**Background**

Builders of machine-loading cells need a six-axis industrial arm that stands between two machines and serves both. It lifts parts from a low table and reaches through machine doors. The buyer is the cell builder, who adds the gripper and expects years of shift work.

**Goals**

- Carry 8 kg, gripper included, at a reach of 1,636 mm from the first axis to the wrist centre.
- Hold a tool whose weight loads the first two wrist axes with 17 N m and the last with 10 N m.
- Slew through at least 300°; bend the wrist at least 120° each way.
- Move the three main axes at 200°/s or more, and the wrist axes at 400°/s or more.
- Return to a taught point within ±0.05 mm.
- With the wrist straight, pass the last 300 mm behind the tool face through an opening 130 mm square.
- Bring at least 15 signal cores and two air lines to the forearm.
- Keep its position with the power off, also through routine service.
- If a main axis runs away at full speed, stop it mechanically before the arm strikes itself.

**Constraints**

- 800 a year, at a middle price.
- Mass 155 kg.
- Bolts to a steel bed plate: four M16 on a 260 mm square.
- Existing tools fit a 60 h7 pilot, a 12 H7 bore, and four M5 and a 5 H7 pin hole on a 31.5 mm circle.
- Amplifiers and stop circuit are in a separate cabinet, joined by one cable: 200 V, 1.5 kW on average.
- Coolant mist and dust: IP54, and IP67 at the wrist.
- The maker is a machine builder. Assembly is by hand, and tooling must pay for itself at this volume.

---

**1. What 8 kg at full reach asks of the joints**

The payload weighs 78.5 N. At full stretch it hangs 1,481 mm from axis 2, which makes 116 N m; the tool's offset adds up to 17. The arm's own weight is the larger share: I estimate 510 N m in all on axis 2 and 160 on axis 3. Accuracy is as demanding. An error of 0.05 mm at 1,481 mm is 7 arc-seconds, so the main joints need reducers with almost no play and wide bearings.

**2. Dividing the reach**

Axis 2 stands 155 mm ahead of axis 1. The lower arm is 714 long, and the wrist centre lies 740 ahead of axis 3 and 200 above it, which is 767 in a straight line. Together: 155 + 714 + 767 = 1,636 mm. A 500 mm lower arm would need 981 mm beyond the elbow, and would raise the payload's moment there from 60 to 77 N m.

A balancer would relieve axis 2, but it adds mass and another moving body beside the turret. The motor holds the arm without one, so I leave it out and accept a narrow margin.

**3. Motor and reducer, joint by joint**

Axes 1 to 3 have cycloidal reducers, whose main bearings are also the joints' bearings. Axes 4 to 6 have strain wave units.

| Axis | Ratio | Rated N m | Holds N m | Speed °/s |
|---|---|---|---|---|
| 1 | 120 | 412 | 0 | 260 |
| 2 | 120 | 595 | 510 | 230 |
| 3 | 101 | 205 | 160 | 260 |
| 4 | 84 | 27 | 17 | 470 |
| 5 | 75 | 21 | 17 | 550 |
| 6 | 41.7 | 13 | 10 | 1,000 |

- Axis 2: 6.2 N m × 120 × 0.8 = 595 N m.
- Axis 1 takes its reducer size from tilt, not torque. Axis 2's peak tilts its bearings with an estimated 2,050 N m, of 2,150 allowed.
- Sixteen M6 on a 148 mm circle join the lower arm to reducer 2. They are the weaker of its two rings of screws, and hold by friction: 0.15 × 16 × 13.2 kN × 74 mm = 2,340 N m, against a peak of 1,500.
- The lower arm's waist is a hollow section of 108 × 55 mm. The same peak bends it with about 1,500 N m / 58,000 mm³ = 26 MPa; A356-T6 yields at about 165.

**4. Two motors inside a 130 mm opening**

Motors 5 and 6 could sit at the elbow and drive through concentric shafts. Those shafts would fill the bore of axis 4, which the leads need, and would save little: each motor weighs 0.66 kg. I put both in the fork, lying crosswise, 195 and 124 mm behind the bend axis. A 6 mm toothed belt runs under each side cover, and motor plates slotted for 3 mm of travel tension it.

The belt for axis 6 turns a shaft on the bend axis, and a mitre pair takes the drive forward. The price is that bending also turns axis 6 a little, which the controller must correct.

**5. Leads through joints that turn**

Motor 1 stands on axis 1, so nothing can pass through its centre. A hollow reducer with the motor beside it would need another gear stage. Instead, two spring sheaths lie in opposed loops round the reducer's pedestal. Their folds, of 60 mm radius, roll 85° when the turret turns 170°.

At axis 4 the leads matter more than a short drive. Motor 4 lies crosswise above axis 3 and drives a hollow reducer through a mitre pair, a layshaft and a 20:56 spur pair. A 14 mm bundle passes a 20 mm sleeve and twists along 325 mm.

**6. Stopping a runaway axis**

Padded stops touch 0.5 to 2° beyond the controlled range:

- axis 1 at ±170.5°
- axis 2 at +157° and −91°
- axis 3 at +151° and −86.5°

Axis 1 meets a separate steel block, which can be renewed; the others pass their blow from casting to casting. I estimate 800 J for axis 1 at full speed and reach. The block then presses on its seat in the base with about 80 kN. The seat is 14 mm deep: 80,000 N / (38 × 14 mm²) = 150 MPa, where 10 mm would bear 210 and A356 yields at about 165. Only 9% is left on an estimate; if the crash test exceeds it, the seat must be deepened.

**7. Keeping coolant out and position in**

- Lip seals close the turning joints, and a V-ring lies between base and turret. An O-ring seals each fork cover; the other covers are bedded on liquid gasket.
- A lithium battery keeps the encoders' counts. Its board has two battery plugs, so that the new battery goes on before the old one comes off; a diode behind each, not in the model yet, must keep the one from charging the other. Battery and board ride on a small lid of their own.

**8. Making it at 800 a year**

- **Sand castings.** This volume pays for patterns and cores, but not for dies of this size. The turret is ductile iron; the base, arm, elbow, forearm, fork and wrist are A356, heat-treated outside. They need draft, 2 mm of stock on machined faces, and chills where thick bosses are fed through thin walls.
- **Base.** In iron it would weigh 38 kg instead of 14, and the robot 178, 15% over. A356 costs more and is softer. So the sixteen M8 of reducer 1 go 18 mm into it, and the M16 anchors, tightened to 100 kN, bear on 34 mm washers: 100,000 N / 653 mm² = 153 MPa, where 30 mm washers would press with 221 and the yield is 165. Tightening scatters by more than the 7% left, so the preload must come down.
- **Paired seats.** Both reducer seats of the lower arm are cut in one set-up, and so are both wrist seats of the fork.
- **Sheet.** The sheet covers and plates are laser-cut and flat; only the harness shelf is bent.
- **Gears and shafts.** The pinions, layshaft and roll gear are 16MnCr5, hobbed, case-hardened and ground. The wrist's pivot and bevel shaft are turned from C45.
- **Bought.** Motors with brakes and absolute encoders, reducers, belts, pulleys, mitre gears, bearings, seals and connectors.

**9. Assembly**

1. Lay and clip both harness loops in the base; fit reducer 1, the shelf over the lower runs, and the stop block.
2. Hang the turret over the drum, lead the cables up, clip the sheaths under its hub and lower it. Fit motor 1.
3. Fit reducer 2, motor 2 and the lower arm with its pads.
4. Build the elbow with its axis 4 drive on the bench; join it to reducer 3 and add motor 3.
5. Build the wrist, fork and forearm on the bench; screw them to axis 4.
6. Thread the remaining leads, plug them in at the three blocks, and close the covers.
7. Grease, set the zeros by the gauge holes, run in.

For service, the leads part at the plug blocks and the grease ports are reached from outside.

**10. Check against the brief**

- Payload and wrist moments: met on ratings; 595, 205, 27, 21 and 13 N m on axes 2 to 6 against 510, 160, 17, 17 and 10.
- Reach: met, 1,636 mm.
- Slew and wrist bend: met, 340° and ±135°.
- Speeds: met by motor speed and ratio; the slowest are 230 and 470°/s.
- Repeatability: to be tested, and with it the time that the arm takes to settle; the A356 base gives about 1.5 times as far as an iron one.
- Opening: **missed** as yet with the gripper plugged in. The bare arm passes, 114 mm wide over the cover pads and about 103 high, with the outlets capped. The gripper's plugs have 130 − 103 = 27 mm of height left, so low angled ones must be chosen and tried before release; if none fits, the outlets have to move back.
- Signal and air: met; 17 cores and an earth, and two tubes.
- Position kept: with the power off, counts met by the battery, 5 Ah / 1 mA = 5,000 h; the brakes' holding torque not specified yet, axis 2 needing 510 / 120 = 4.3 N m; through a change of battery, to be tested.
- Runaway stops: to be tested. A hard crash bottoms axis 2's pads, and I expect local yielding at some stop roots. The base's roof under the stop of axis 1 belongs in the same test. Pads are then renewed, and roots and reducers inspected. Roots that give way must be thickened.
- Mass: not shown; my estimate leaves 1 kg, and castings vary by more. The pieces come to about 149 kg, and leads, conduit, sheaths and grease to some 5: 149 + 5 = 154 kg, of 155. The finished robot has to be weighed, and the turret thinned if it is over.
- Bed plate and tool face: met as drawn; four M16 on 260 mm; 60 pilot, 12 bore, four M5 and a 5 mm pin hole on 31.5 mm.
- Supply: one cable and 200 V, met; average power to be tested on a real duty cycle.
- IP54 and IP67: to be tested.
- Price: not costed; quotes are needed, for the patterns too.
- Years of shift work: not shown; the lives of reducers, belts, moving leads and castings have to be worked out.

The model has the outlets in their present place, and lacks the low angled plugs.

Three weak spots remain: axis 2 holds 510 of 595 N m, reducer 1 has 5% left in tilt (an estimate to be worked out, and axis 2's peak cut if it is over), and the lower stop of axis 3 uses the boss that also carries the user's equipment, which the manual must keep clear of the pad and, with the forearm lowered, of the lower arm.

design.py (build123d, millimetres) builds the pieces and their assembly, and ends with product, the parts list, where each made piece names the folder of its shop programs. Its other words: bodies: what moves as one, the first standing still; joins: how the copies of a body hold; joints: a tree, each at 0 in the pose drawn; couples: gears, screws, belts and cables; cables: drawn only; order: each copy with the way it comes from, and how far; show: about six seconds of the product at work; stands: false if it is held, hung or bolted down; mounted: what a wall, door or bench holds; part_of: the larger machine; carries: the load of its use; yearly: how many are made in a year; spec: the ratings, loads, sizes and flows of such a product; drives: what moves each axis; tools: tool points with their payload. Part 1 of 5:

FILE: design.py
"""Six-axis long-reach handling robot: 8 kg payload, 1,636 mm reach."""
import math
from collections import namedtuple
from functools import cache

from build123d import *


# ---------------------------------------------------------------- axes
SHOULDER_X, SHOULDER_Z = 155, 450
ARM_L, ELBOW_RISE, FOREARM_L, FLANGE_X = 714, 200, 740, 80
LEAN, LIFT = -4, -2.5
DRAFT = 1.5  # degrees, on all sand castings
STOCK = 2  # on cast faces that are machined
UP = (Align.CENTER, Align.CENTER, Align.MIN)


# ---------------------------------------------------------------- drawing aids
def top(z, x=0, y=0):
    """A face that looks up; its own axes are x, y."""
    return Plane((x, y, z), (1, 0, 0), (0, 0, 1))


def near(y, x=0, z=0):
    """A face that looks to -y, the conduit side; its own axes are x, z."""
    return Plane((x, y, z), (1, 0, 0), (0, -1, 0))


def far(y, x=0, z=0):
    """A face that looks to +y, the motor side; its own axes are x, -z."""
    return Plane((x, y, z), (1, 0, 0), (0, 1, 0))


def front(x, y=0, z=0):
    """A face that looks forward; its own axes are y, z."""
    return Plane((x, y, z), (0, 1, 0), (1, 0, 0))


def rear(x, y=0, z=0):
    """A face that looks back; its own axes are y, -z."""
    return Plane((x, y, z), (0, 1, 0), (-1, 0, 0))


def behind(plane, by=0):
    """The face that looks the other way, so far behind this one; its second axis is reversed."""
    return Plane(plane.origin - plane.z_dir * by, plane.x_dir, -plane.z_dir)


def swung(plane, angle):
    """The same face, swung about y so that x rises by the angle."""
    return Plane(Rot(0, -angle, 0) * plane.location)


def flipped(spots):
    return [(u, -v) for u, v in spots]


def shifted(spots, by):
    return [(u + by[0], v + by[1]) for u, v in spots]


def polar(d, angles, centre=(0, 0)):
    """Spots on a circle: at the given angles, or so many evenly spaced."""
    angles = [360 * k / angles for k in range(angles)] if isinstance(angles, int) else angles
    return [(centre[0] + d / 2 * math.cos(math.radians(a)), centre[1] + d / 2 * math.sin(math.radians(a))) for a in angles]


def grid(us, vs):
    return [(u, v) for u in us for v in vs]


def corners(*points):
    """An outline from its corners (u, v, radius), anticlockwise: a list of arcs (u, v, radius), hollow ones negative."""
    arcs = []
    for before, (u, v, r), after in zip(points[-1:] + points[:-1], points, points[1:] + points[:1]):
        a, b = (Vector(p[0] - u, p[1] - v).normalized() for p in (before, after))
        centre = Vector(u, v) + (a + b).normalized() * (r / math.sin(math.acos(a.dot(b)) / 2))
        arcs.append((centre.X, centre.Y, math.copysign(r, b.cross(a).Z)))
    return arcs


def oblong(u0, v0, u1, v1, r):
    return corners((u0, v0, r), (u1, v0, r), (u1, v1, r), (u0, v1, r))


def tangents(arcs, inset=0):
    """The straight from each arc of an outline to the next, as its two ends."""
    runs = []
    for (u0, v0, r0), (u1, v1, r1) in zip(arcs, arcs[1:] + arcs[:1]):
        way = math.atan2(v1 - v0, u1 - u0) - math.acos((r0 - r1) / math.hypot(u1 - u0, v1 - v0))
        runs.append([(u + (r - inset) * math.cos(way), v + (r - inset) * math.sin(way)) for u, v, r in ((u0, v0, r0), (u1, v1, r1))])
    return runs


def outline(plane, arcs, inset=0):
    """The sketch of an outline of arcs and their tangents."""
    runs, edges = tangents(arcs, inset), []
    for (start, end), (after, _) in zip(runs, runs[1:] + runs[:1]):
        edges += [Edge.make_line(start, end), Edge.make_tangent_arc(end, Vector(end) - Vector(start), after)]
    return plane * Face(Wire(edges))


def polygon(plane, *points):
    return plane * Face(Wire.make_polygon(points))


def disc(plane, d):
    return Face(Wire.make_circle(d / 2, plane))


def block(x0, x1, y0, y1, z0, z1, mode=Mode.ADD):
    with Locations(((x0 + x1) / 2, (y0 + y1) / 2, (z0 + z1) / 2)):
        return Box(x1 - x0, y1 - y0, z1 - z0, mode=mode)


def rod(plane, d, length, mode=Mode.ADD, spots=((0, 0),)):
    """Cylinders that stand on a plane; a negative length goes into it."""
    with Locations(plane.offset(min(length, 0))), Locations(*spots):
        return Cylinder(d / 2, abs(length), align=UP, mode=mode)


def spin(profile, plane=Plane.XY, mode=Mode.ADD):
    """A profile of (diameter, height) points, revolved about the plane's normal."""
    section = polygon(Plane(plane.origin, plane.x_dir, -plane.y_dir), *[(d / 2, z) for d, z in profile])
    return revolve(section, Axis(plane.origin, plane.z_dir), mode=mode)


@cache
def drawn(arcs, height, edge, draft):
    with BuildPart() as part:
        extrude(outline(Plane.XY, list(arcs)), height, taper=draft)
        if edge:
            fillet(part.faces().sort_by(Axis.Z)[-1].edges(), edge)
    return part.part


def boss(plane, arcs, height, edge=0, draft=DRAFT, mode=Mode.ADD):
    """An outline raised from a plane with draft, its top edge rounded."""
    return add(plane * drawn(tuple(arcs), height, edge, draft), mode=mode)


def mirrored(arcs):
    """The same outline as seen from behind."""
    return [(u, -v, r) for u, v, r in arcs[::-1]]


def slab(arcs, y0, y1, edges=(0, 0), parting=0, mode=Mode.ADD):
    """A side outline (x, z), drawn both ways from the parting to y0 and y1."""
    boss(near(parting), arcs, parting - y0, edges[0], mode=mode)
    boss(far(parting), mirrored(arcs), y1 - parting, edges[1], mode=mode)


def creases(part, wanted):
    """The sharp edges of a solid for which wanted(middle, normal, normal) holds, either way round."""
    beside = {}
    for face in part.faces():
        for edge in face.edges():
            beside.setdefault(edge, []).append(face)
    sharp = [(edge, *(face.normal_at(edge @ 0.5) for face in faces)) for edge, faces in beside.items() if len(faces) == 2]
    return [edge for edge, a, b in sharp if a.dot(b) < 0.985 and (wanted(edge @ 0.5, a, b) or wanted(edge @ 0.5, b, a))]


# ---------------------------------------------------------------- machined features
PITCH = {3: 0.5, 4: 0.7, 5: 0.8, 6: 1, 8: 1.25, 10: 1.5, 12: 1.75}  # ISO 261 coarse
CLEAR = {3: 3.4, 4: 4.5, 5: 5.5, 6: 6.6, 8: 9, 10: 11, 12: 13.5, 16: 18}  # ISO 273 medium
LEAD_IN, POINT = 0.6, 140  # chamfer at the mouth of a fit; angle of the drills
FIT, WIDE_FIT = 0.03, 0.1  # what a pilot is under its bore: a turned one, and a milled or large one

# kind: drill, tap, ream or gauge (reamed to its floor). head: (diameter, height) of a counterbore that stands on the plane
Holes = namedtuple("Holes", "plane spots d depth kind blind head pitch", defaults=("drill", False, None, None))
# a round recess; raw: its diameter as cast, 0 in solid metal; above: metal that may stand over the plane
Seat = namedtuple("Seat", "plane d depth raw fit above", defaults=(0, False, 0))
Groove = namedtuple("Groove", "plane inner outer depth")
Track = namedtuple("Track", "plane arcs width depth")  # a groove along an outline
Pocket = namedtuple("Pocket", "plane arcs depth above r", defaults=(0, 0))  # r: the radius between wall and floor
Facing = namedtuple("Facing", "plane u0 v0 u1 v1 above", defaults=(STOCK + 3,))


def taps(plane, spots, d, depth, blind=True, head=None, pitch=None):
    return Holes(plane, spots, d, depth, "tap", blind, head, pitch or PITCH[d])


def passes(plane, spots, screw, depth, head=None):
    return Holes(plane, spots, CLEAR[screw], depth, "drill", False, head)


def reams(plane, spots, d, depth, blind=True):
    return Holes(plane, spots, d, depth, "ream", blind)


def grease_port(plane, spot, depth, boss_h=2):
    """A tapped port for a DIN 908 M10x1 plug, spot-faced."""
    return taps(plane, [spot], 10, depth, False, (16, boss_h), 1)


def gauge_hole(plane):
    """One of the two holes of an axis that a pin gauge enters only at its zero."""
    return Holes(plane, [(0, 0)], 4, 6, "gauge", True)


def pilot(holes):
    """Diameter of the drill that goes first, and the depth of its shoulder."""
    if holes.kind == "tap":
        return round(holes.d - holes.pitch + 0.001, 1), holes.depth + 3 * holes.pitch * holes.blind
    if holes.kind in ("ream", "gauge"):
        return round(holes.d - 0.2, 1), holes.depth + holes.blind * (holes.kind == "ream")
    return holes.d, holes.depth


def cut(*features):
    """Cuts machined features into the part that is being built."""
    for f in features:
        if isinstance(f, Holes):
            d, deep = pilot(f)
            mouth = [(0, f.head[1]), f.head, (f.head[0], 0)] if f.head else [(0, 0)]
            foot = [(d, -f.depth)] * (d < f.d and f.blind) + [(d, -deep)] * (deep > f.depth) + [(0, -deep - f.blind * d / 2 / math.tan(math.radians(POINT / 2)))]
            bit = spin(mouth + [(f.d, 0), (f.d, -f.depth)] + foot, mode=Mode.PRIVATE)
            with Locations(f.plane), Locations(*f.spots):
                add(bit, mode=Mode.SUBTRACT)
        elif isinstance(f, Seat):
            mouth = [(0, 0), (f.d + 2 * LEAD_IN, 0), (f.d, -LEAD_IN)] if f.fit else [(0, f.above), (f.d, f.above)]
            spin(mouth + [(f.d, -f.depth), (0, -f.depth)], f.plane, Mode.SUBTRACT)
        elif isinstance(f, Groove):
            spin([(f.inner, 0), (f.outer, 0), (f.outer, -f.depth), (f.inner, -f.depth)], f.plane, Mode.SUBTRACT)
        elif isinstance(f, Track):
            extrude(outline(f.plane, f.arcs, -f.width / 2) - outline(f.plane, f.arcs, f.width / 2), f.depth, dir=-f.plane.z_dir, mode=Mode.SUBTRACT)
        elif isinstance(f, Pocket) and f.r:
            boss(behind(f.plane.offset(f.above)), mirrored(f.arcs), f.depth + f.above, f.r, 0, Mode.SUBTRACT)
        elif isinstance(f, Pocket):
            extrude(outline(f.plane.offset(-f.depth), f.arcs), f.depth + f.above, dir=f.plane.z_dir, mode=Mode.SUBTRACT)
        else:
            extrude(polygon(f.plane, (f.u0, f.v0), (f.u1, f.v0), (f.u1, f.v1), (f.u0, f.v1)), f.above, dir=f.plane.z_dir, mode=Mode.SUBTRACT)


def plate(plane, arcs, thickness, mode=Mode.ADD):
    return extrude(outline(plane, arcs), thickness, dir=plane.z_dir, mode=mode)


def on(plane, spot):
    """The same face, with its origin at a spot."""
    return Plane(plane.from_local_coords(spot), plane.x_dir, plane.z_dir)


def involute(plane, teeth, module=1, backlash=0.08):
    """The sketch of a 20 degree spur gear with a tooth on its first axis."""
    pitch_r, base_r = teeth * module / 2, teeth * module / 2 * math.cos(math.radians(20))
    tip_r, root_r = pitch_r + module, pitch_r - 1.25 * module
    start_r = max(base_r, root_r)
    radii = (start_r, (start_r + tip_r) / 2, tip_r)
    halves = [half_tooth(r, teeth, module, backlash) for r in radii]
    edges = []
    for k in range(teeth):
        spot = lambda r, turn: Vector(r * math.cos(2 * math.pi * k / teeth + turn), r * math.sin(2 * math.pi * k / teeth + turn))
        rising, falling = ([spot(r, side * h) for r, h in zip(radii, halves)] for side in (-1, 1))
        gap = [falling[0], spot(root_r, halves[0]), spot(root_r, 2 * math.pi / teeth - halves[0]), spot(start_r, 2 * math.pi / teeth - halves[0])]
        edges += [Edge.make_three_point_arc(*rising), Edge.make_line(rising[-1], falling[-1]), Edge.make_three_point_arc(*falling[::-1])]
        edges += [Edge.make_line(a, b) for a, b in zip(gap, gap[1:]) if (a - b).length > 1e-6]
    return plane * Face(Wire(edges))


def half_tooth(r, teeth, module, backlash):
    """Half the angle that an involute tooth spans at a radius."""
    pitch_r, pressure = teeth * module / 2, math.radians(20)
    roll = math.acos(min(pitch_r * math.cos(pressure) / r, 1))
    return (math.pi * module / 2 - backlash) / (2 * pitch_r) + math.tan(pressure) - pressure - math.tan(roll) + roll


# ---------------------------------------------------------------- drives of axes 1 to 3
# Each has its own frame: z runs from the motor's flange along its shaft, through the wall and the reducer.
# A reducer: pilot and flange of its case, with screws and dowel; pilot, circle and thread of its carrier; bore, diameter and place of its main bearings;
# pins of its ring; teeth and journal of its cranks; angle of its grease passage
Cyclo = namedtuple("Cyclo", "body flange flange_z spots screw dowel carrier carrier_pcd bolt bearing bearing_z pins teeth journal grease")
PINION_TEETH, CASE_PCD, SIXTEEN = 17, 148, [11.25 + 22.5 * k for k in range(16)]
CYCLO_80 = Cyclo(160, 190, (68, 80), polar(176, SIXTEEN), 8, polar(176, [45]), 146, 88, 12, (128, 146), (54, 92), 34, 60, 22, 90)
CYCLO_60 = Cyclo(136, 179, (59, 98), polar(CASE_PCD, [a + b for a in (0, 90, 180, 270) for b in (-18, -6, 6, 18)]), 6, polar(CASE_PCD, [45]),
                 140, 88, 12, (122, 138), (54, 84), 37, 55, 20, 90)
CYCLO_25 = Cyclo(113, 133, (82, 100), polar(123, SIXTEEN), 5, polar(123, [0]), 94, 72, 8, (83, 97), (54, 92), 40, 43, 16, 270)
# the shoulder's case reaches into the arm's hub, and is tapped in its end face: its diameter toward the turret, in the hub, and round its pins
CASE_BACK_D, CASE_CUP_D, PIN_RING_D, ARM_FACE_Z = 150, 160, 144, 80
# friction (0.15) alone carries each joint: nine M12 on 88 hold 3270 N m, sixteen M6 on 148 2340, nine M8 on 72 1160, sixteen M5 on 123 1370
RECESS_Z, CARRIER_Z, WALL_Z, CASE_Z, CRANK_Z = 27, 47, 50, (52, 104), (104, 111)
DOWEL_D, DOWEL_L = 4, 12  # ISO 2338
DOWEL_TIGHT, DOWEL_IN_IRON, DOWEL_FREE = DOWEL_D - 0.02, DOWEL_D - 0.01, DOWEL_D + 0.02
DOWEL_SLOT_L = 5  # a reducer takes each dowel in a radial slot: its pilot centres it, and the dowel only clocks it
PINION_HUB_D, PINION_SEAL_D, PINION_Z, PINION_STEM_D = 30, 47, (8, 32, 40, 101, 112), 14  # hub, end of its bore, stem, teeth, tip
KEY_W, KEY_L, KEY_SUNK, KEYWAY_TOP = 6, 14, 3.5, 12.3  # DIN 6885 key 6 x 6 on a 19 shaft: it stands to 12 from the axis
GREASE_Z, GEAR_ROOM_Z, SCREW_ROOM_Z = 40, 113, 120

# flange square, its thickness, pilot, bolt circle, screw, shaft, its length, then the lengths of stator, brake and encoder
Servo = namedtuple("Servo", "square flange pilot pcd screw shaft shaft_l stator brake encoder")
SERVO_1300 = Servo(130, 12, 110, 145, 8, 19, PINION_Z[1], 80, 50, 44)
SERVO_750 = Servo(130, 12, 110, 145, 8, 19, PINION_Z[1], 56, 36, 41)
SERVO_200 = Servo(60, 6, 50, 70, 5, 8, 16, 56, 28, 26)
SERVO_150 = Servo(50, 5, 30, 56, 3, 8, 8.5, 36, 18, 16)
DIAGONALS = [45, 135, 225, 315]
# Each gear and pulley of axes 4 to 6 sits on a DIN 6885 key, and an end screw draws it against a shoulder, or the shim that sets its mesh
HUB_KEY, HUB_KEY_DEPTH, HUB_KEY_Z, HUB_DRAW, COLLAR_D, SHIM_T, END_WASHER = (2, 6), 1.2, -3.9, 0.3, 10.5, 1, (3.2, 11, 1)
SHAFT_SEAL = (10, 14, 3)
ShaftEnd = namedtuple("ShaftEnd", "keyseat thread")


def key_plan():
    return [(side * (HUB_KEY[1] - HUB_KEY[0]) / 2, 0, HUB_KEY[0] / 2) for side in (-1, 1)]


def shaft_end(face):
    """Keyseat and thread of an 8 mm shaft; face: that of its hub, on which the washer bears."""
    side = Plane(face.from_local_coords((4, 0, HUB_KEY_Z)), face.z_dir, face.x_dir)
    return ShaftEnd(Pocket(side, key_plan(), HUB_KEY_DEPTH, 0.5), taps(face.offset(-HUB_DRAW), [(0, 0)], 3, 8))


def carrier_spots(size):
    """Nine screws; the grease passage runs in between two of them."""
    return polar(size.carrier_pcd, [size.grease + 20 + 40 * k for k in range(9)])


def carrier_dowel(size):
    return polar(size.carrier_pcd, [size.grease + 120])


def motor_side(frame):
    """What the wall of a main joint has on its motor's side."""
    face, floor = behind(frame), behind(frame.offset(RECESS_Z))
    return dict(
        pilot=Seat(face, SERVO_1300.pilot, RECESS_Z, 0, True), seal=Seat(floor, PINION_SEAL_D, 8, 30, True), bore=Seat(floor.offset(-8), 36, CARRIER_Z - RECESS_Z - 5, 30),
        motor=taps(face, polar(SERVO_1300.pcd, DIAGONALS), 8, 16))


def carrier_holes(frame, size):
    return passes(behind(frame.offset(RECESS_Z)), flipped(carrier_spots(size)), size.bolt, CARRIER_Z - RECESS_Z)


def carrier_side(frame, size, dowel=DOWEL_TIGHT):
    """What it has on the reducer's side."""
    return dict(pilot=Seat(frame.offset(WALL_Z), size.carrier, WALL_Z - CARRIER_Z, 30, True), dowel=reams(frame.offset(CARRIER_Z), carrier_dowel(size), dowel, 7))


def case_side(frame, size, dowel=DOWEL_TIGHT):
    """What the link that carries the reducer's case has."""
    face = behind(frame.offset(size.flange_z[1]))
    return dict(pilot=Seat(face, size.body, GEAR_ROOM_Z - size.flange_z[1], 0, True), dowel=reams(face, flipped(size.dowel), dowel, 7))


def wall_room(frame, clear_d):
    """The cored hollow of that wall, with its stock."""
    recess, pocket = SERVO_1300.pilot - 2 * STOCK, clear_d - 2 * STOCK
    return spin([(0, -30), (recess, -30), (recess, RECESS_Z - STOCK), (30, RECESS_Z - STOCK), (30, WALL_Z + STOCK), (pocket, WALL_Z + STOCK), (pocket, 75), (0, 75)], frame, Mode.PRIVATE)


# ---------------------------------------------------------------- base: four M16 anchors on a 260 square
FOOT, FOOT_H, DATUM, DATUM_W, ANCHOR_PITCH = 300, 20, 153, 60, 260
DRUM_D, DRUM_STEP_Z, DRUM_H = 299, 143, 165
BOX_X, BOX_W, BOX_Z, BOX_STEP, BOX_ROOF_Z = -240, 292, (6, 140), (-162, 102), 116
BOX_PLAN = corners((BOX_X - 4, -BOX_W / 2, 4), (BOX_STEP[0], -BOX_W / 2, 9), (BOX_STEP[0], -BOX_STEP[1], 12), (-60, -BOX_STEP[1], 4),
                   (-60, BOX_STEP[1], 4), (*BOX_STEP, 12), (BOX_STEP[0], BOX_W / 2, 9), (BOX_X - 4, BOX_W / 2, 4))
GLAND_PAD_AT, GLAND_PAD_D = (-217, 110), 32  # on the box, left undrilled for a gland of the user's
DRIVE_1 = behind(top(182))
PEDESTAL_D, PEDESTAL_Z, WELL_D, WELL_Z = 194, DRIVE_1.origin.Z - CYCLO_80.flange_z[1], 270, 22
RELIEF_Z, VENTS, CORE_PLUG_D, FIXTURE_HOLES = 3, polar(228, 6)[1::2], 30, polar(232, 3)  # the core's holes and the fixture's are plugged
# The stop of axis 1 is a steel block of 34 HRC, sunk in a plinth and held down by two M10; the turret's lug meets the pad on its tongue at 170.5
# degrees, flank on flank. Of a crash at full speed and reach (800 J) the arm's own give leaves about 80 kN here. The tongue then peaks at 770 MPa and
# yields at 950; the lug's root bends at 230 and shears at 100, and yields at 320; the plinth's wall bears 150, and yields at 165
STOP_ANGLE, STOP_Z, STOP_FILLET, STOP_PAD_Z = 170.5, (136, 150, 172), 4, 156  # sole, top of the foot and of the tongue; lower edge of the pad
STOP_FOOT, PLINTH = oblong(-199, -48, -149, 48, 6), oblong(-205, -78, -112, 78, 8)
STOP_WALL_X, STOP_WALL_W, STOP_TONGUE_X, STOP_SCREW_X, STOP_SCREW_Y, STOP_PAD = (-194, -176), 52, -156, -186, 38, (3, 2.5)  # the pad's flanks and its back
LUG_X, LUG_W, LUG_Z, LUG_FILLET = 148, 34, 153, 5
STOP_BLOCK = dict(screws=passes(top(STOP_Z[1]), grid([STOP_SCREW_X], (-STOP_SCREW_Y, STOP_SCREW_Y)), 10, STOP_Z[1] - STOP_Z[0]), pad=taps(top(STOP_Z[2]), [(STOP_SCREW_X, 0)], 5, 10))
BOX_FACE, GREASE_FACE = rear(BOX_X, 0, 73), rear(-PEDESTAL_D / 2, 0, 60)

POWER_D, ENCODER_D, USER_D, AIR_D = (8, 8, 7, 5, 4, 4), (5, 5, 5, 4, 4, 4), 6, 4
LEAD_D = {**{f"{kind} {k}": d for kind, sizes in (("power", POWER_D), ("encoder", ENCODER_D)) for k, d in enumerate(sizes, 1)}, "user": USER_D, "air 1": AIR_D, "air 2": AIR_D}
# Two spring sheaths of bore 18.5 roll in opposed loops round the pedestal: one with the leads of axes 1 and 2 and the wrist's power, one with the
# other leads and the user's lines; they are 61 and 63 % full. Through axis 4 go six of 4 round the user's lead
TRUNK_D, WRIST_TRUNK_D, CLIP_FOOT, CLIP_WALL = 20, USER_D + 2 * AIR_D, 1.6, 2
GRIP = 0.3  # rubber is drawn so much under the lead or sheath that it grips, and over the wall of the turret's slot
LOOP_R, LOOP_START, CLIP_REACH = 118, 125, 50  # degrees at which a loop leaves its straight; mm from there back to its clip on the base
LOOP_END, SHEATH_TAIL = 150, 12  # degrees at which its clip hangs on the turret; mm that the sheath goes on past the middle of each clip
clip_offset = lambda d: d / 2 + 7.5


def loop_entry(side):
    """The floor where the loop on that side starts; x runs along its straight, and y away from axis 1."""
    angle = side * LOOP_START
    return top(WELL_Z, *polar(2 * LOOP_R, [angle])[0]).rotated((0, 0, angle - 90))


BASE_CLIPS = [on(loop_entry(side), (-side * CLIP_REACH, -clip_offset(TRUNK_D))) for side in (1, -1)]  # in the open well, where a straight driver reaches
# A shelf carries the upper runs across the rear of the well, where no fold comes, over the grease line and the lower runs. Its ends are turned
# down, and its leg is screwed to a pad on the pedestal
SHELF_Z, SHELF_R, SHELF_ARC, SHELF_T, SHELF_BEND_R = 138, (105, 130), 96, 2.5, 3
SHELF_LIP, SHELF_LEG_W, SHELF_SCREW_Z, SHELF_SCREW_EDGE = (20, 16), 30, 92, 7.5  # the lip's angle and length
SHELF_BEND_X, SHELF_LEG_L = GREASE_FACE.origin.X - SHELF_T - SHELF_BEND_R, SHELF_Z - SHELF_T - SHELF_BEND_R - SHELF_SCREW_Z + SHELF_SCREW_EDGE
SHELF_SCREWS = grid([side * (SHELF_LEG_W / 2 - SHELF_SCREW_EDGE) for side in (-1, 1)], [GREASE_FACE.origin.Z - SHELF_SCREW_Z])
PANEL_T, ANCHOR_Z = 4, FOOT_H - 2
BASE = dict(
    sole=Facing(behind(top(0)), -156, -156, 156, 156),
    dowels=reams(behind(top(0)), [(132, 102), (102, -132)], 16, FOOT_H, False), rear_dowel=reams(behind(top(0)), [(-100, -130)], 12, FOOT_H, False),
    rim=Facing(top(DRUM_H), -146, -146, 146, 146), pedestal=Seat(top(PEDESTAL_Z), PEDESTAL_D + 4, 0, 150, above=3), **case_side(DRIVE_1, CYCLO_80),
    case=taps(top(PEDESTAL_Z), flipped(CYCLO_80.spots), 8, 21),
    anchors=passes(top(ANCHOR_Z), grid(*[(-ANCHOR_PITCH / 2, ANCHOR_PITCH / 2)] * 2), 16, ANCHOR_Z, (36, 3)),
    stop_seat=Pocket(top(STOP_Z[1]), [(u, v, r + WIDE_FIT) for u, v, r in STOP_FOOT], STOP_Z[1] - STOP_Z[0], 1),
    stop=taps(top(STOP_Z[0]), STOP_BLOCK["screws"].spots, 10, STOP_Z[0] - BOX_ROOF_Z, False),
    back=Facing(BOX_FACE, -147, -68, 147, 68, 5), panel=taps(BOX_FACE, grid((-137, -46, 46, 137), (-60, 60)), 5, 10),
    grease_flat=Facing(GREASE_FACE, -22, -45, 22, 10, 3), grease=taps(GREASE_FACE, [(0, 0)], 10, 25, False, pitch=1), earth=taps(GREASE_FACE, [(0, -17)], 5, 9),
    shelf=taps(GREASE_FACE, SHELF_SCREWS, 5, 10), fixture=taps(behind(top(RELIEF_Z)), FIXTURE_HOLES, 8, WELL_Z - RELIEF_Z, False),
    clips=taps(behind(top(RELIEF_Z)), [(clip.origin.X, -clip.origin.Y) for clip in BASE_CLIPS], 5, WELL_Z - RELIEF_Z, False),
    zero=gauge_hole(front(DATUM, -15, 10)))
CORE_SEATS = [Seat(behind(top(RELIEF_Z, *spot)), CORE_PLUG_D, 8, CORE_PLUG_D - 4, True) for spot in VENTS]
DATUM_FACES = [Facing(Plane((DATUM * x, DATUM * y, 10), (-y, x, 0), (x, y, 0)), -31, -13, 31, 10.5) for x, y in ((1, 0), (0, 1), (0, -1))]

PANEL = BOX_FACE.offset(PANEL_T)  # its outer face
SOCKET_AT, USER_AT, AIR_SPOTS, EARTH_AT, GREASE_AT = (78, 0), (-2, -22), grid([-114], (-4, 26)), (22, 40), (32, 8)
SOCKET_SPOTS, USER_SPOTS, CELLS_SPOTS = grid((-16, 16), (-51.5, 51.5)), grid((-13, 13), (-13, 13)), grid((-30.5, 30.5), [0])
# Battery and board ride on a lid of their own, and come out with it through a window of the plate: its place, half sizes of both, and screws
BATTERY_AT, BATTERY_LID, BATTERY_WINDOW, BATTERY_LID_SPOTS = (-62, 0), (41, 54), (35, 41), grid((-31, 31), (-47.5, 47.5))
BATTERY_FACE, BOARD_AT, CELLS_AT = on(PANEL.offset(PANEL_T), BATTERY_AT), (0, -17), (0, 23)
BOARD_SIZE, BOARD_T, STANDOFF_H = (64, 44), 1.6, 8
BOARD_PLAN = oblong(-BOARD_SIZE[0] / 2, -BOARD_SIZE[1] / 2, BOARD_SIZE[0] / 2, BOARD_SIZE[1] / 2, 2)
BOARD_HOLES, BOARD_PLUGS = grid((-27, 27), (-17, 17)), [(0, -16), (0, 16), (14, -16)]  # plugs of the battery, of the encoders and of the next battery
BOARD_PINS = Holes(top(BOARD_T), [spot for plug in BOARD_PLUGS for spot in shifted([(-1.25, 0), (1.25, 0)], plug)], 1, BOARD_T)
PANEL_TAPS = dict(
    socket=taps(PANEL, shifted(SOCKET_SPOTS, SOCKET_AT), 4, PANEL_T, False), user=taps(PANEL, shifted(USER_SPOTS, USER_AT), 3, PANEL_T, False),
    air=passes(PANEL, AIR_SPOTS, 10, PANEL_T), grease=passes(PANEL, [GREASE_AT], 10, PANEL_T), lid=taps(PANEL, shifted(BATTERY_LID_SPOTS, BATTERY_AT), 4, PANEL_T, False),
    earth=taps(PANEL, [EARTH_AT], 5, PANEL_T, False))
BATTERY_TAPS = taps(BATTERY_FACE, shifted(BOARD_HOLES, BOARD_AT) + shifted(CELLS_SPOTS, CELLS_AT), 3, PANEL_T, False)

# ---------------------------------------------------------------- turret
SKIRT_D, SKIRT_Z, SOLE_Z, FLOOR_Z, MOTOR_WELL_D = 344, (177, 210), 167, 192, 194
HUB_D, HUB_FLANGE_D, HUB_FLANGE_T, HUB_BOSS_D, HUB_VENT = 172, 212, 14, 164, (0, -74)
HUB_SPOTS = polar(194, [15 + 30 * k for k in range(12)])
UPRIGHT_Y = (-45, 12)
UPRIGHT_SIDE = [*corners((80, 185, 5), (172.6, 185, 5), (173.4, 210, 60), (241, 440, 5))[:3], (SHOULDER_X, SHOULDER_Z, 88), (-132, 420, -200), (82, 300, 12)]
SHIELD_LEAN, SHIELD_SLOPE, SHIELD_FOOT, SHIELD_WALL = 0.29, 0.67, (36, 258), 12
BUTTRESS = [(SKIRT_Z[1] - 6, 0, 170, 170), (232, 9, 156, 149), (265, 25, 138, 136), (303, 50, 115, 121), (330, 80, 88, 95), (349, 112, 58, 56)]  # z, centre x, half length, half width
CABLE_BOX_X, CABLE_BOX_Y, CABLE_BOX_Z, CABLE_BOX_WALL = (-225, -68), (-178, 173), (185, 265), 13
CONDUIT_D, CONDUIT_START, DUCT = 36, (-158, 231), 40  # y, z where it leaves the cable box, through a square duct
LID_T, GUARD_T = 3, 2
# Blocks of keyed plug pairs: size, ears, screw, and plugs by name, each as its size, place across and level. Each motor has a plug of six
# poles for phases, earth and brake, and one for its encoder, 6 mm or more away. A pair goes through its block, but for those of axes 1 and 2
Block = namedtuple("Block", "size spots screw plugs")
BIG_PLUG, POWER_PLUG, SIGNAL_PLUG, USER_PLUG, PLUG_L = (19, 14), (14, 10), (8.5, 9), (14, 10), 6  # 30 A, 9 A, encoder, and 18 poles of 3 A
pitched = lambda count, pitch: [(k - (count - 1) / 2) * pitch for k in range(count)]


def plug_row(z, *plugs):
    """Plugs side by side, centred; each is a name and a size, or None and the size of a gap."""
    x, row = -sum(size[0] + 0.5 for _, size in plugs) / 2, {}
    for name, size in plugs:
        row[name], x = (size, x + (size[0] + 0.5) / 2, z), x + size[0] + 0.5
    return {name: plug for name, plug in row.items() if name}


JUNCTION = Block((80, 28, 58), [(-16, 25), (16, -25)], 4, {
    **plug_row(48, *[(name, BIG_PLUG) for name in ("to power 2", "to power 1", "power 1", "power 2")]),
    **plug_row(30, ("user", USER_PLUG[::-1]), (None, (5, 0)), *[(f"power {k}", POWER_PLUG) for k in (6, 5, 4)], ("power 3", BIG_PLUG)),
    **plug_row(12, *[(name, SIGNAL_PLUG) for name in ("to encoder 2", "to encoder 1", *[f"encoder {k}" for k in (1, 2, 6, 5, 4, 3)])])})
JUNCTION_AT = (-133, -80)
HARNESS_SLOT = corners((-131, -14, 20), (-125, -40, 9), (-100, -36, 9), (-108.5, 0, 60), (-100, 36, 9), (-125, 40, 9), (-131, 14, 20))
HARNESS_BUSH_Z = (FLOOR_Z - 4, FLOOR_Z + 4, FLOOR_Z + 10)  # its foot, the floor of the cable box, its top
BUSH_RIM = 3  # its head stands out over the slot, but for the side of the motor's well
# the place of each lead's way; the rubber is 2.5 thick or more between a way and the slot, and 1.5 between two ways
HARNESS_WAYS = {"power 1": (-122.5, 8), "power 2": (-114.5, 17.5), "power 3": (-113, -9), "power 4": (-115, -21), "power 5": (-111, 10.5), "power 6": (-115.5, 33),
                "encoder 1": (-118.5, -1), "encoder 2": (-121.5, 31.5), "encoder 3": (-110, -16), "encoder 4": (-109.5, -26.5), "encoder 5": (-115, -27),
                "encoder 6": (-120.5, -27.5), "user": (-121, -17), "air 1": (-120.5, -10.5), "air 2": (-124, -23)}
# Each sheath ends in a clip under the hub's flange, between two of its screws; x runs along the sheath, and y away from axis 1
TURRET_CLIPS = [behind(top(SOLE_Z - HUB_FLANGE_T, *polar(2 * (LOOP_R - clip_offset(TRUNK_D)), [angle])[0]).rotated((0, 0, angle + 90))) for angle in (LOOP_END, -LOOP_END)]
V_RING_D, V_RING_Z = 272, 173
DRIVE_2 = near(UPRIGHT_Y[1], SHOULDER_X, SHOULDER_Z)
LEADS_HOLE = front(CABLE_BOX_X[1], 98, 232)
# Rubber bushes that seal and grip the motors' leads: hole, wall, barb, and place and diameter of each lead. Each hole passes its
# largest plug (23.6 across corners for 30 A, 17.2 for 9 A) beside the leads that are in before it
Bush = namedtuple("Bush", "hole wall barb ways")
TURRET_BUSH = Bush(32, 6, 1.5, [(-5.5, 5, POWER_D[0]), (-5.5, -6, ENCODER_D[0]), (5.5, 5, POWER_D[1]), (5.5, -6, ENCODER_D[1])])
ELBOW_BUSH, NECK_BUSH = Bush(24, 5, 0.5, [(-3, 2, POWER_D[3]), (3.5, 2, ENCODER_D[3])]), Bush(28, 3, 0.8, [(3.5, 0, POWER_D[2]), (-4.5, 0, ENCODER_D[2])])
LID_FACE, GUARD_FACE = top(CABLE_BOX_Z[1]), near(CABLE_BOX_Y[0])
GUARD_SIDE = corners((-168, 242, 8), (-81, 183, 10), (40, 183, 6), (42, 262, 50), (-6, 298, 14), (-64, 266, 20), (-168, 266, 5))
TURRET_PADS_X, TURRET_PADS_Y, TURRET_PADS_Z = (-45, 45), 180, (197, 247)  # for the user's equipment
FRONT_PAD_X, FRONT_PAD_Y, FRONT_PAD_Z = 187, -58, (306, 324)
# At 157 degrees a pad on the arm's lug meets a cast abutment; of a crash (480 J) about 120 kN arrive, and its root (850 mm2) shears at over 300
ARM_STOP, ARM_LUG_X, ARM_PAD_T, ABUTMENT_Y = Pos(SHOULDER_X, 0, SHOULDER_Z) * Rot(0, 157, 0), -12, 10, -63
# Leaning back, a like pad on a dog behind that lug meets an abutment on top of the buttress. The pad's face is radial, at an angle behind the arm
BACK_STOP, BACK_DOG_ANGLE, ARM_LUG_R = -91, 48, (96, 142)  # degrees from home at which the pad touches; radii between which lug and dog stand
BACK_ABUTMENT = Plane(Pos(SHOULDER_X, 0, SHOULDER_Z) * swung(near(-32), BACK_DOG_ANGLE - BACK_STOP).location)
BACK_ABUTMENT_SIDE = corners((-48, 106, 3), (0.5, ARM_LUG_R[0], 3), (0.5, ARM_LUG_R[1], 3), (-48, ARM_LUG_R[1], 3))  # its back slopes down into the buttress
BACK_DOG_SIDE = corners((ARM_PAD_T - STOCK - 1, ARM_LUG_R[0], 5), (66, ARM_LUG_R[0], 5), (66, 134, 5), (ARM_PAD_T - STOCK - 1, ARM_LUG_R[1], 5))  # it runs into the lug
LIFTING_LUG, LIFTING_LUG_Y = oblong(88, 199, 144, 222, 6), (70, 186)
TURRET_PORT = top(SHOULDER_Z + 86, SHOULDER_X, UPRIGHT_Y[1] - GREASE_Z)
LIFTING_AT, LIFTING_Z, REAR_LIFTING_AT, FAR_LIFTING_Y, EYE_SEAT_D = (121, 167), 217.5, (-136, 200), 179, 32
BRACKET_AT, BRACKET_Z = ((-41, -111), (-47, 146)), (281, 255)  # two bosses beside motor 1, tapped for the user's brackets
TURRET_FIXTURE = polar(244, [45, 105, 155, 205])  # blanked
TURRET = dict(
    sole=Seat(behind(top(SOLE_Z)), HUB_FLANGE_D + 10, 0, 160, above=3), bore=Seat(behind(top(SOLE_Z)), HUB_D, FLOOR_Z - SOLE_Z + 1, HUB_D - 6, True),
    hub=taps(behind(top(SOLE_Z)), flipped(HUB_SPOTS), 8, 16), fixture=Holes(behind(top(SOLE_Z + 1)), flipped(TURRET_FIXTURE), 6.8, FLOOR_Z + 3 - SOLE_Z),
    blanks=taps(behind(top(SOLE_Z + 1)), flipped(TURRET_FIXTURE), 8, 9), v_ring=Groove(behind(top(SOLE_Z)), V_RING_D, V_RING_D + 18, V_RING_Z - SOLE_Z),
    drain=Holes(far(CABLE_BOX_Y[1] + 1), [(0, -DRIVE_1.origin.Z - 3)], 8, CABLE_BOX_Y[1] + 3 - HUB_D / 2),  # from the floor of motor 1's well
    lifting=taps(top(LIFTING_Z), grid([LIFTING_AT[0]], (-LIFTING_AT[1], LIFTING_AT[1])), 12, 17.5, False, (EYE_SEAT_D, 4)), zero_1=gauge_hole(front(174, -15, 195)),
    near_lifting=taps(GUARD_FACE, [REAR_LIFTING_AT], 12, 23), far_lifting=taps(far(FAR_LIFTING_Y), flipped([REAR_LIFTING_AT]), 12, 23, head=(EYE_SEAT_D + 4, 3)),
    near_bracket=taps(top(BRACKET_Z[0]), BRACKET_AT[:1], 8, 12, head=(26, 12)), far_bracket=taps(top(BRACKET_Z[1]), BRACKET_AT[1:], 8, 12, head=(26, 8)),
    zero_2=gauge_hole(front(SHOULDER_X + 89, -15, SHOULDER_Z)),
    top=Facing(LID_FACE, -230, -182, CABLE_BOX_X[1] + 2, 176, 3),
    lid=taps(LID_FACE, [*grid([-77], (-160, -116)), *grid([-75], (80, 120, 160)), (-140, -171), (-140, 166), (-197, -100), (-217, 0), (-196, 100)], 5, 10),
    side=Facing(GUARD_FACE, -185, 180, 42, 297), guard=taps(GUARD_FACE, [(-148, 246), (-80, 193), (17, 194), (-72, 257), (-10, 277)], 5, 11),
    motor_face=Seat(behind(DRIVE_2), 172, 0, 100, above=3), **{"motor_" + k: f for k, f in motor_side(DRIVE_2).items()}, carrier=carrier_holes(DRIVE_2, CYCLO_60),
    recess=Seat(DRIVE_2.offset(WALL_Z), CASE_BACK_D + 8, 0, 30, above=9), **{"carrier_" + k: f for k, f in carrier_side(DRIVE_2, CYCLO_60).items()},
    pad=taps(near(FRONT_PAD_Y), grid([FRONT_PAD_X], FRONT_PAD_Z), 6, 10),
    mounts=taps(far(TURRET_PADS_Y), flipped(grid(TURRET_PADS_X, TURRET_PADS_Z)), 8, 14),
    junction=taps(top(FLOOR_Z + 4), shifted(JUNCTION.spots, JUNCTION_AT), 4, 7),
    grease=taps(TURRET_PORT, [(0, 0)], 10, 10, head=(16, 3), pitch=1),
    passage=Holes(TURRET_PORT, [(0, 0)], 7, 72))
HUB_SIDE = near(-HUB_BOSS_D / 2, 0, DRIVE_1.origin.Z - GREASE_Z)
HUB = dict(flange=passes(behind(top(SOLE_Z - HUB_FLANGE_T)), flipped(HUB_SPOTS), 8, HUB_FLANGE_T), motor=motor_side(DRIVE_1)["motor"],
           carrier=carrier_holes(DRIVE_1, CYCLO_80), dowel=carrier_side(DRIVE_1, CYCLO_80, DOWEL_IN_IRON)["dowel"],
           clips=taps(behind(top(SOLE_Z - HUB_FLANGE_T)), [(clip.origin.X, -clip.origin.Y) for clip in TURRET_CLIPS], 5, HUB_FLANGE_T, False),
           # the old grease of axis 1 leaves by a cross hole, blanked at its mouth, and a standpipe beside the motor
           cross=Holes(HUB_SIDE, [(0, 0)], 6.8, HUB_BOSS_D / 2 - 16), blank=taps(HUB_SIDE, [(0, 0)], 8, 9),
           vent=taps(top(DRIVE_1.origin.Z), [HUB_VENT], 10, 10, pitch=1), riser=Holes(top(DRIVE_1.origin.Z), [HUB_VENT], 4, GREASE_Z - 1, blind=True))

# ---------------------------------------------------------------- stops of axis 3, about that axis
# They lie in the gap between arm and neck. Raised past its limit, a padded dog on the neck's rear corner meets an abutment under the arm's hub. Lowered past it,
# the neck's oblong boss meets a like pad on the nose of the arm's lug. The first pair runs inside the second, so that each passes the other
HIGH_STOP, LOW_STOP = 151, -86.5  # degrees from home at which the pads touch
BUFFER_T, BUFFER_W, BUFFER_H, BUFFER_FOOT_L, BUFFER_FOOT_T = 15, 22, 30, 15, 2.5  # an angle pad: the leg that is struck, and the foot that takes its screw
STOP_SEAT_Y, DOG_Y, STOP_ROOT_R, STOP_ROOM_D = -58, -79, 3, 138  # tops of the arm's abutments and of the neck's dogs; room for the reducer's case
DOG_ANGLE, DOG_R, DOG_CREST_X, DOG_BACK_X = 118, 80, 0, 46  # its flank is radial, with the pad's middle at that radius; its back slopes down to the neck
OBLONG_X, OBLONG_Z, OBLONG_R, OBLONG_BACK_Z = (108, 125), 26, 10, 76
# the faces from which the flanks are milled; the first axis of each runs outward along its flank
DOG_SEAT = swung(near(DOG_Y + BUFFER_H), DOG_ANGLE)
abutment_top = lambda angle, x, z: Plane(Pos(0, 0, ARM_L) * swung(far(STOP_SEAT_Y, x, z), angle).location)
HIGH_SEAT, LOW_SEAT = abutment_top(DOG_ANGLE + HIGH_STOP, DOG_R, BUFFER_T), abutment_top(LOW_STOP, sum(OBLONG_X) / 2, OBLONG_Z - OBLONG_R + 0.5 - BUFFER_T)
FLANK_STOCK = STOCK + 0.5
HIGH_ABUTMENT, LUG_NOSE = corners((-30, -FLANK_STOCK, 4), (15, -FLANK_STOCK, 4), (5, 28, 8), (-36, 48, 4)), oblong(-14, -FLANK_STOCK, 15, 38, 4)
HIGH_CREST, HIGH_TOE = 16, (52, -28)  # the slope behind the upper stop's flank

# ---------------------------------------------------------------- lower arm, about axis 2
ARM_PARTING, ARM_WALL, ARM_MID, HUB_FACE_Y, CROWN_Y = -98, 8, -51, -108, -115
ARM_SIDE = [(0, 0, 90), (283, 250, -280), (343, 462, -340), (0, ARM_L, 76), (-376, 690, -300), (95, 500, 200), (195, 110, 300)]
ARM_FRONT = corners((-112, -110, 5), (-65, -110, 5), (-65, 60, 60), (-88, 150, 150), (-88, 590, 100), (-81, 650, 100), (-81, 810, 5), (-122, 810, 5),
                    (-143, 560, 900), (-143, 150, 200), (-112, 30, 100))

SCOOP = corners((-125, -120, 8), (150, -120, 8), (118, -16, 30), (2, 160, 42), (-88, 147, 34), (-89, 40, 100), (-125, -30, 30))
ARM_WINDOWS, WINDOW_D = [(ARM_MID, 228), (ARM_MID - 3, 510)], 45
CLAMP_Z, CLAMP_Y, CLAMP_SEAT_Y, INNER_PAD_Y = (285, 389), (-147, -197), -172, -84
CLAMP_SPOTS, CLAMP_MOUNTS = grid((-42, 42), (-22, 22)), grid((-24, 24), (-15, 15))
ARM_DRIVE_2, DRIVE_3 = near(UPRIGHT_Y[1]), near(14)
ARM_DRIVE_3 = near(DRIVE_3.origin.Y, 0, ARM_L)
HUB_T, ARM_PAD_AT, ARM_PAD_SCREW = UPRIGHT_Y[1] - CYCLO_60.flange_z[1] - HUB_FACE_Y, (-56.5, sum(ARM_LUG_R) / 2), (0, 13)
ARM_PAD, BACK_PAD = front(ARM_LUG_X, *ARM_PAD_AT), swung(Plane((ARM_PAD_T, *ARM_PAD_AT), (0, -1, 0), (-1, 0, 0)), BACK_DOG_ANGLE)
pad_seat = lambda pad: Facing(Plane(pad.origin - Vector(0, 8, 0), pad.z_dir.cross(Vector(0, 1, 0)), pad.z_dir), -26, -18, 26, 0)  # milled down to just past the pad's edge
both_clamps = lambda spots: [spot for z in CLAMP_Z for spot in shifted(spots, (ARM_MID, z))]
ARM = dict(
    low_face=Seat(behind(ARM_DRIVE_2.offset(ARM_FACE_Z)), 188, 0, 150, above=4), low_cup=Seat(behind(ARM_DRIVE_2.offset(ARM_FACE_Z)), CASE_CUP_D + 1, CYCLO_60.flange_z[1] - ARM_FACE_Z, 128),
    **{"low_" + k: f for k, f in case_side(ARM_DRIVE_2, CYCLO_60).items()},
    low_room=Seat(behind(ARM_DRIVE_2.offset(GEAR_ROOM_Z)), 24, SCREW_ROOM_Z - GEAR_ROOM_Z),
    high_face=Seat(behind(ARM_DRIVE_3.offset(CYCLO_25.flange_z[1])), STOP_ROOM_D - 1, 0, 104, above=6), **{"high_" + k: f for k, f in case_side(ARM_DRIVE_3, CYCLO_25).items()},
    high_room=Seat(behind(ARM_DRIVE_3.offset(GEAR_ROOM_Z)), 24, SCREW_ROOM_Z - GEAR_ROOM_Z),
    high_case=taps(behind(ARM_DRIVE_3.offset(CYCLO_25.flange_z[1])), flipped(CYCLO_25.spots), 5, 14),
    tooling=Holes(far(INNER_PAD_Y), flipped([both_clamps(CLAMP_SPOTS)[k] for k in (0, 2, 5, 7)]), 5, INNER_PAD_Y - CLAMP_Y[0]),  # the outer four threads are drilled through
    inner_mounts=taps(far(INNER_PAD_Y), flipped(both_clamps(CLAMP_SPOTS)), 6, 12), inner_holes=taps(far(INNER_PAD_Y), flipped(both_clamps(CLAMP_MOUNTS)), 5, 13, False),
    low_case=passes(near(HUB_FACE_Y + 2), CYCLO_60.spots, 6, HUB_T - 2, (13, 4)), jacks=taps(near(HUB_FACE_Y), polar(CASE_PCD, [135, 225, 315]), 6, HUB_T, False),
    lug=pad_seat(ARM_PAD), buffer=taps(ARM_PAD, [ARM_PAD_SCREW], 5, 12), back_dog=pad_seat(BACK_PAD), back_buffer=taps(BACK_PAD, [ARM_PAD_SCREW], 5, 12),
    high_stop=Pocket(HIGH_SEAT, oblong(-21, 0, 20, 13, 6.2), STOP_SEAT_Y - DOG_Y + STOP_ROOT_R + 1, 1, STOP_ROOT_R),
    low_stop=Pocket(LOW_SEAT, oblong(-19, -13, 21, 0, 6.2), BUFFER_H - BUFFER_FOOT_T + 1, 1, STOP_ROOT_R), low_buffer=taps(LOW_SEAT, [(0, BUFFER_FOOT_L / 2)], 5, 10),
    dog=taps(far(-57), flipped(grid([-42], (584, 608))), 8, 14), zero_2=gauge_hole(front(91, ARM_PARTING)), zero_3=gauge_hole(rear(-77, ARM_PARTING, ARM_L)),
    pads=Facing(near(CLAMP_Y[0]), -106, 235, 4, 439, 4), clamps=taps(near(CLAMP_Y[0]), both_clamps(CLAMP_SPOTS), 6, 13),
    low_grease=grease_port(near(CROWN_Y + 3), (0, -37), 12, 4), high_grease=grease_port(near(-123), (0, ARM_L + 41), 25, 7))
CLAMP = dict(sole=Facing(far(CLAMP_Y[0]), -56, -54, 56, 54), screws=passes(near(CLAMP_SEAT_Y), CLAMP_SPOTS, 6, CLAMP_Y[0] - CLAMP_SEAT_Y, (12, 25)),
             mounts=taps(near(CLAMP_Y[1]), CLAMP_MOUNTS, 4, 6))

# ---------------------------------------------------------------- elbow, about axis 3
BARREL_D, BARREL_X, NECK_Y, SIDE_BOX_Y, COVER_Y = 156, (100, 262), (-48, 40), -136, -188
NECK_SIDE = [(0, 0, 83), (232, 143, 20), (140, 175, 12), (52, 139, -55), (-55, 62, 22)]
SIDE_BOX = corners((99, 110, 34), (248, 110, 52), (248, 271, 50), (99, 271, 14))
COVER_FACE = corners((104, 131, 19), (212, 140, 27), (212, 245, 27), (104, 245, 13))
COVER_SPOTS = [(150, 261), (193, 261), (238, 222), (238, 160), (193, 120), (112, 222)]
SPOUT = Plane((98, -162, 112), Vector(1, 0, -1).normalized(), Vector(1, 0, 1).normalized())  # its mouth; z runs up the conduit
SPOUT_FACE = Plane((98, SIDE_BOX_Y, 112), SPOUT.x_dir, (0, -1, 0))  # x across the conduit, y along it
# the saddle lies flush in the joint face, and squeezes a split seal round the conduit, in a pocket
SADDLE_SPOTS, SADDLE_T, SPOUT_DUCT, SPOUT_SEAL_AT, SEAL_L = [(-28, 14), (28, 14)], 5, 42, 4, 20
NECK_WINDOW, NECK_COVER_D, NECK_COVER_Y, COVER_T = (106, 54), 70, 43, 3
NECK_COVER_SPOTS, NECK_LEADS = polar(58, DIAGONALS), (-6, 0)
NECK_PAD, NECK_PAD_Y, TOP_PAD_X = (84, 6), -56, 138  # for the user's equipment
ZERO_PAD_X, ZERO_PAD_Y, ZERO_PAD = 247, 83, oblong(-7, -25, 7, 25, 6)  # for the zero of axis 4
ELBOW_PORT = behind(top(-81, 0, DRIVE_3.origin.Y - GREASE_Z))
# the elbow's plug block stands on two shelves of the housing, so that the cover comes off alone
BRANCH = Block((64, 28, 36), [(-37, 0), (37, 0)], 3, {
    **plug_row(8, *[(f"power {k}", POWER_PLUG) for k in (4, 5, 6)], ("power 3", BIG_PLUG)),
    **plug_row(27, ("encoder 4", SIGNAL_PLUG), (None, (4, 0)), ("encoder 5", SIGNAL_PLUG), ("user", USER_PLUG), ("encoder 6", SIGNAL_PLUG), (None, (4, 0)), ("encoder 3", SIGNAL_PLUG))})
BRANCH_FACE, SHELF_ROOTS = on(SPOUT_FACE, (0, 100)), (COVER_SPOTS[5], COVER_SPOTS[4])
SHELF_SPOTS = [(p.X, p.Z) for p in map(BRANCH_FACE.from_local_coords, BRANCH.spots)]
WRIST_TRUNK_AT = (-89, 236)  # y and z at its clip
ELBOW_CLIP = near(WRIST_TRUNK_AT[0] + WRIST_TRUNK_D / 2 + CLIP_WALL, 170, WRIST_TRUNK_AT[1] - clip_offset(WRIST_TRUNK_D))
roll = lambda x: front(x, 0, ELBOW_RISE)
# the drive of axis 4: mitre pair, layshaft, spur pair and hollow strain wave unit of size 25, the last two greased for life
WAVE_SEAT_X, BULKHEAD_X, LAY_Y, LAY_TEETH, WHEEL_TEETH = 227, (165, 177), -38, 20, 56
WAVE_4 = dict(body=90, flange=136, flange_t=9, front=117, depth=27.5, output=100, output_z=21, bore=29, input=42, input_z=-33.5)
WAVE_4_CASE, WAVE_4_OUTPUT, WAVE_4_INPUT = polar(126, 12), polar(76, 12), polar(35.5, 6)
WHEEL_X, SLEEVE_D, ROLL_SEAL = (181, WAVE_SEAT_X + WAVE_4["input_z"]), 25, (120, 140, 12)
MOTOR_4_X, MOTOR_4_Y, MITRE_FRONT, MITRE_BACK, GEAR_CASE_X, GEAR_CASE_PILOT = 66, -62, 8, 20, 68, 110
# two 6000-2RS, tight on the shaft and sliding in their bores; a wave washer presses their outer rings and the guard between them against the bulkhead
LAY_BEARING, LAY_BEARING_X, LAY_ROOM, LAY_BOSS_X = (10, 26, 8), (MOTOR_4_X + MITRE_BACK + SHIM_T, BULKHEAD_X[0]), 1, BULKHEAD_X[0] - 4
LAY_SHIM_D = 14  # DIN 988: the mitre gear's shim bears on the face of the first bearing's inner ring
ON_LAYSHAFT, ON_BEVEL_SHAFT, IN_BORE = 0.01, 0.005, 0.02  # m5, k5 and G7 seats of the small bearings
GEAR_CASE_SPOTS, GEAR_CASE_DOWEL = polar(132, [-120, -60, 0, 60, 120]), polar(132, [30])
BARREL_BACK = rear(BARREL_X[0], 0, ELBOW_RISE)
ELBOW = dict(
    motor_face=Pocket(behind(DRIVE_3), oblong(-96, -68, 68, 96, 11), 0, 28), **{"motor_" + k: f for k, f in motor_side(DRIVE_3).items()}, carrier=carrier_holes(DRIVE_3, CYCLO_25),
    window=Seat(on(far(NECK_COVER_Y), flipped([NECK_WINDOW])[0]), NECK_COVER_D + 4, 0, 30, above=3), neck_cover=taps(far(NECK_COVER_Y), flipped(shifted(NECK_COVER_SPOTS, NECK_WINDOW)), 4, 8),
    recess=Seat(DRIVE_3.offset(WALL_Z), CYCLO_25.body + 6, 0, 30, above=14), **{"carrier_" + k: f for k, f in carrier_side(DRIVE_3, CYCLO_25).items()},
    side=Facing(near(SIDE_BOX_Y), 96, 106, 252, 279), cover=taps(near(SIDE_BOX_Y), COVER_SPOTS, 5, 11),
    pad=taps(near(NECK_PAD_Y), [NECK_PAD], 6, 9), oblong=taps(near(DOG_Y), grid(OBLONG_X, [OBLONG_Z]), 6, 9),
    high_stop=Pocket(DOG_SEAT, oblong(DOG_R - 28, 0, DOG_R + 26, 44, 10.5), 0, BUFFER_H + 1, STOP_ROOT_R), high_buffer=taps(DOG_SEAT, [(DOG_R, BUFFER_T + BUFFER_FOOT_L / 2)], 5, 10),
    nose=Facing(roll(BARREL_X[1]), -80, -80, 80, 80, 4), seal=Seat(roll(BARREL_X[1]), ROLL_SEAL[1], ROLL_SEAL[2] + 1, 134, True),
    wave_room=Seat(roll(BARREL_X[1] - 13), WAVE_4["flange"] + 2, BARREL_X[1] - 13 - WAVE_SEAT_X, 84), wave=Seat(roll(WAVE_SEAT_X), WAVE_4["body"], 30, 86, True),
    wave_case=taps(roll(WAVE_SEAT_X), WAVE_4_CASE, 4, 9),
    back=Facing(BARREL_BACK, -139, -90, 80, 90, 4), case=Seat(BARREL_BACK, GEAR_CASE_PILOT, 18, 104, True), case_screws=taps(BARREL_BACK, GEAR_CASE_SPOTS, 5, 12),
    case_dowel=reams(BARREL_BACK, GEAR_CASE_DOWEL, DOWEL_TIGHT, 7),
    lay_boss=Seat(rear(LAY_BOSS_X, LAY_Y, ELBOW_RISE), 33.5, 0, above=3), clip=taps(ELBOW_CLIP, [(0, 0)], 5, 10, head=(16, 3)), block=taps(near(SIDE_BOX_Y), SHELF_SPOTS, 3, 8),
    zero_3=gauge_hole(rear(-84, -10)), zero_4=gauge_hole(far(ZERO_PAD_Y, ZERO_PAD_X, ELBOW_RISE)),
    lay=Seat(rear(LAY_BOSS_X, LAY_Y, ELBOW_RISE), LAY_BEARING[1] + IN_BORE, BULKHEAD_X[0] + LAY_BEARING[2] - LAY_BOSS_X, 0, True), lay_way=Seat(rear(BULKHEAD_X[0] + 8, LAY_Y, ELBOW_RISE), 23, 5),
    sleeve_seal=Seat(rear(BULKHEAD_X[0], 0, ELBOW_RISE), 37, 5.5, 0, True), sleeve_way=Seat(rear(BULKHEAD_X[0] + 5.5, 0, ELBOW_RISE), 28, 7.5),
    motor_4_leads=Holes(BARREL_BACK, [(-100, -43)], ELBOW_BUSH.hole, 13),
    top_mounts=taps(top(ELBOW_RISE + 81), grid([TOP_PAD_X], (-50, 50)), 6, 12, head=(12, 3)), neck_mounts=taps(top(82), grid((-45, 0), (-39, -26)), 6, 14, head=(10, 3)),
    grease=taps(ELBOW_PORT, [(0, 0)], 10, 10, head=(16, 3), pitch=1), passage=Holes(ELBOW_PORT, [(0, 0)], 7, 66))
SIDE_COVER = dict(
    rim=Facing(far(SIDE_BOX_Y), 64, -277, 250, -78), saddle=Pocket(behind(SPOUT_FACE), oblong(-36.3, -26.3, 36.3, -1.7, 4.3), SADDLE_T),
    seal=Pocket(behind(SPOUT_FACE.offset(SADDLE_T)), oblong(-SPOUT_DUCT / 2, -SPOUT_SEAL_AT - SEAL_L, SPOUT_DUCT / 2, -SPOUT_SEAL_AT, 5.5), SPOUT_DUCT),
    screws=passes(near(SIDE_BOX_Y - 9), COVER_SPOTS, 5, 9, (12, 45)), saddle_screws=passes(SPOUT_FACE.offset(SADDLE_T + 40), SADDLE_SPOTS, 4, 40, (8, 8)))
MOTOR_4_FACE = near(MOTOR_4_Y, MOTOR_4_X, ELBOW_RISE)
GEAR_CASE = dict(
    face=Facing(roll(BARREL_X[0] + 3), -64, -60, 60, 60), lay=Seat(front(BARREL_X[0] + 3, LAY_Y, ELBOW_RISE), LAY_BEARING[1] + IN_BORE, BARREL_X[0] + 3 - LAY_BEARING_X[0] + LAY_ROOM, 0, True),
    mitre=Seat(front(LAY_BEARING_X[0] - LAY_ROOM, LAY_Y, ELBOW_RISE), 23, 33), dowel=reams(roll(BARREL_X[0]), flipped(GEAR_CASE_DOWEL), DOWEL_FREE, 7),
    screws=passes(BARREL_BACK.offset(15), GEAR_CASE_SPOTS, 5, 15, (10, 18)), grease=grease_port(rear(MOTOR_4_X - 29, LAY_Y, ELBOW_RISE), (0, 0), 17),
    outlet=grease_port(top(ELBOW_RISE + 31), (MOTOR_4_X - 8, LAY_Y), 23, 3),
    flat=Facing(MOTOR_4_FACE, -33, -46, 40, 46), motor=Seat(MOTOR_4_FACE, SERVO_200.pilot, 3.5, 0, True), motor_way=Seat(MOTOR_4_FACE.offset(-3.5), 24, 33),
    motor_screws=taps(MOTOR_4_FACE, polar(SERVO_200.pcd, DIAGONALS), 5, 10))

# ---------------------------------------------------------------- forearm
TUBE_X, TUBE_L, TUBE_FLANGE_T, TUBE_WEB_T, TUBE_PILOT, FORK_PILOT = 277, 193, 11, 15, 112, 56
TUBE_PROFILE = [(156, 0), (155, 8), (149, 24), (128, 66), (108, 112), (101, 150), (100, TUBE_L)]  # diameter, x
TUBE_SPOTS, TUBE_DOWEL, FORK_SPOTS, FORK_DOWEL = polar(140, [-30, 30, 90, 150, 210]), polar(140, [270]), polar(72, 6), polar(72, [90])
HATCH_SLANT = 9
HATCH = Plane(Pos(60, 0, -72) * Rot(0, -HATCH_SLANT, 0) * Rot(180, 0, 0))
HATCH_PLAN = [(-20, -10, 28), (22, -5, 27), (22, 5, 27), (-20, 10, 28)]
HATCH_SPOTS = grid((-32, 27), (-26, 26))
# Everything that twists through axis 4 ends at a block on the hatch's cover, the air in two unions. The clip that ends the twist hangs on a boss
# opposite the hatch, through which a straight driver reaches its screw; the boss stands between the ways to two of the fork's screws
UNION_D, UNION_L, UNIONS, HATCH_BLOCK_X = 8, 32, grid((-15, 15), [29]), 1
HATCH_BLOCK = Block((40, 28, 54), [(0, -22), (0, 22)], 3, {
    **plug_row(UNIONS[0][1], ("power 5", POWER_PLUG[::-1]), ("power 6", POWER_PLUG[::-1])), **plug_row(47, ("encoder 5", SIGNAL_PLUG), ("user", USER_PLUG), ("encoder 6", SIGNAL_PLUG))})
# The opening passes the block with all its leads plugged and turned inward at three diameters: the user's lead then takes 82 of its length
HATCH_L, HATCH_W = 86, 44
HATCH_OPENING = [(HATCH_BLOCK_X + side * (HATCH_L - HATCH_W) / 2, 0, HATCH_W / 2) for side in (-1, 1)]
TUBE_CLIP, TUBE_BOSS_D = on(HATCH.offset(-93), (10, -3)), 14
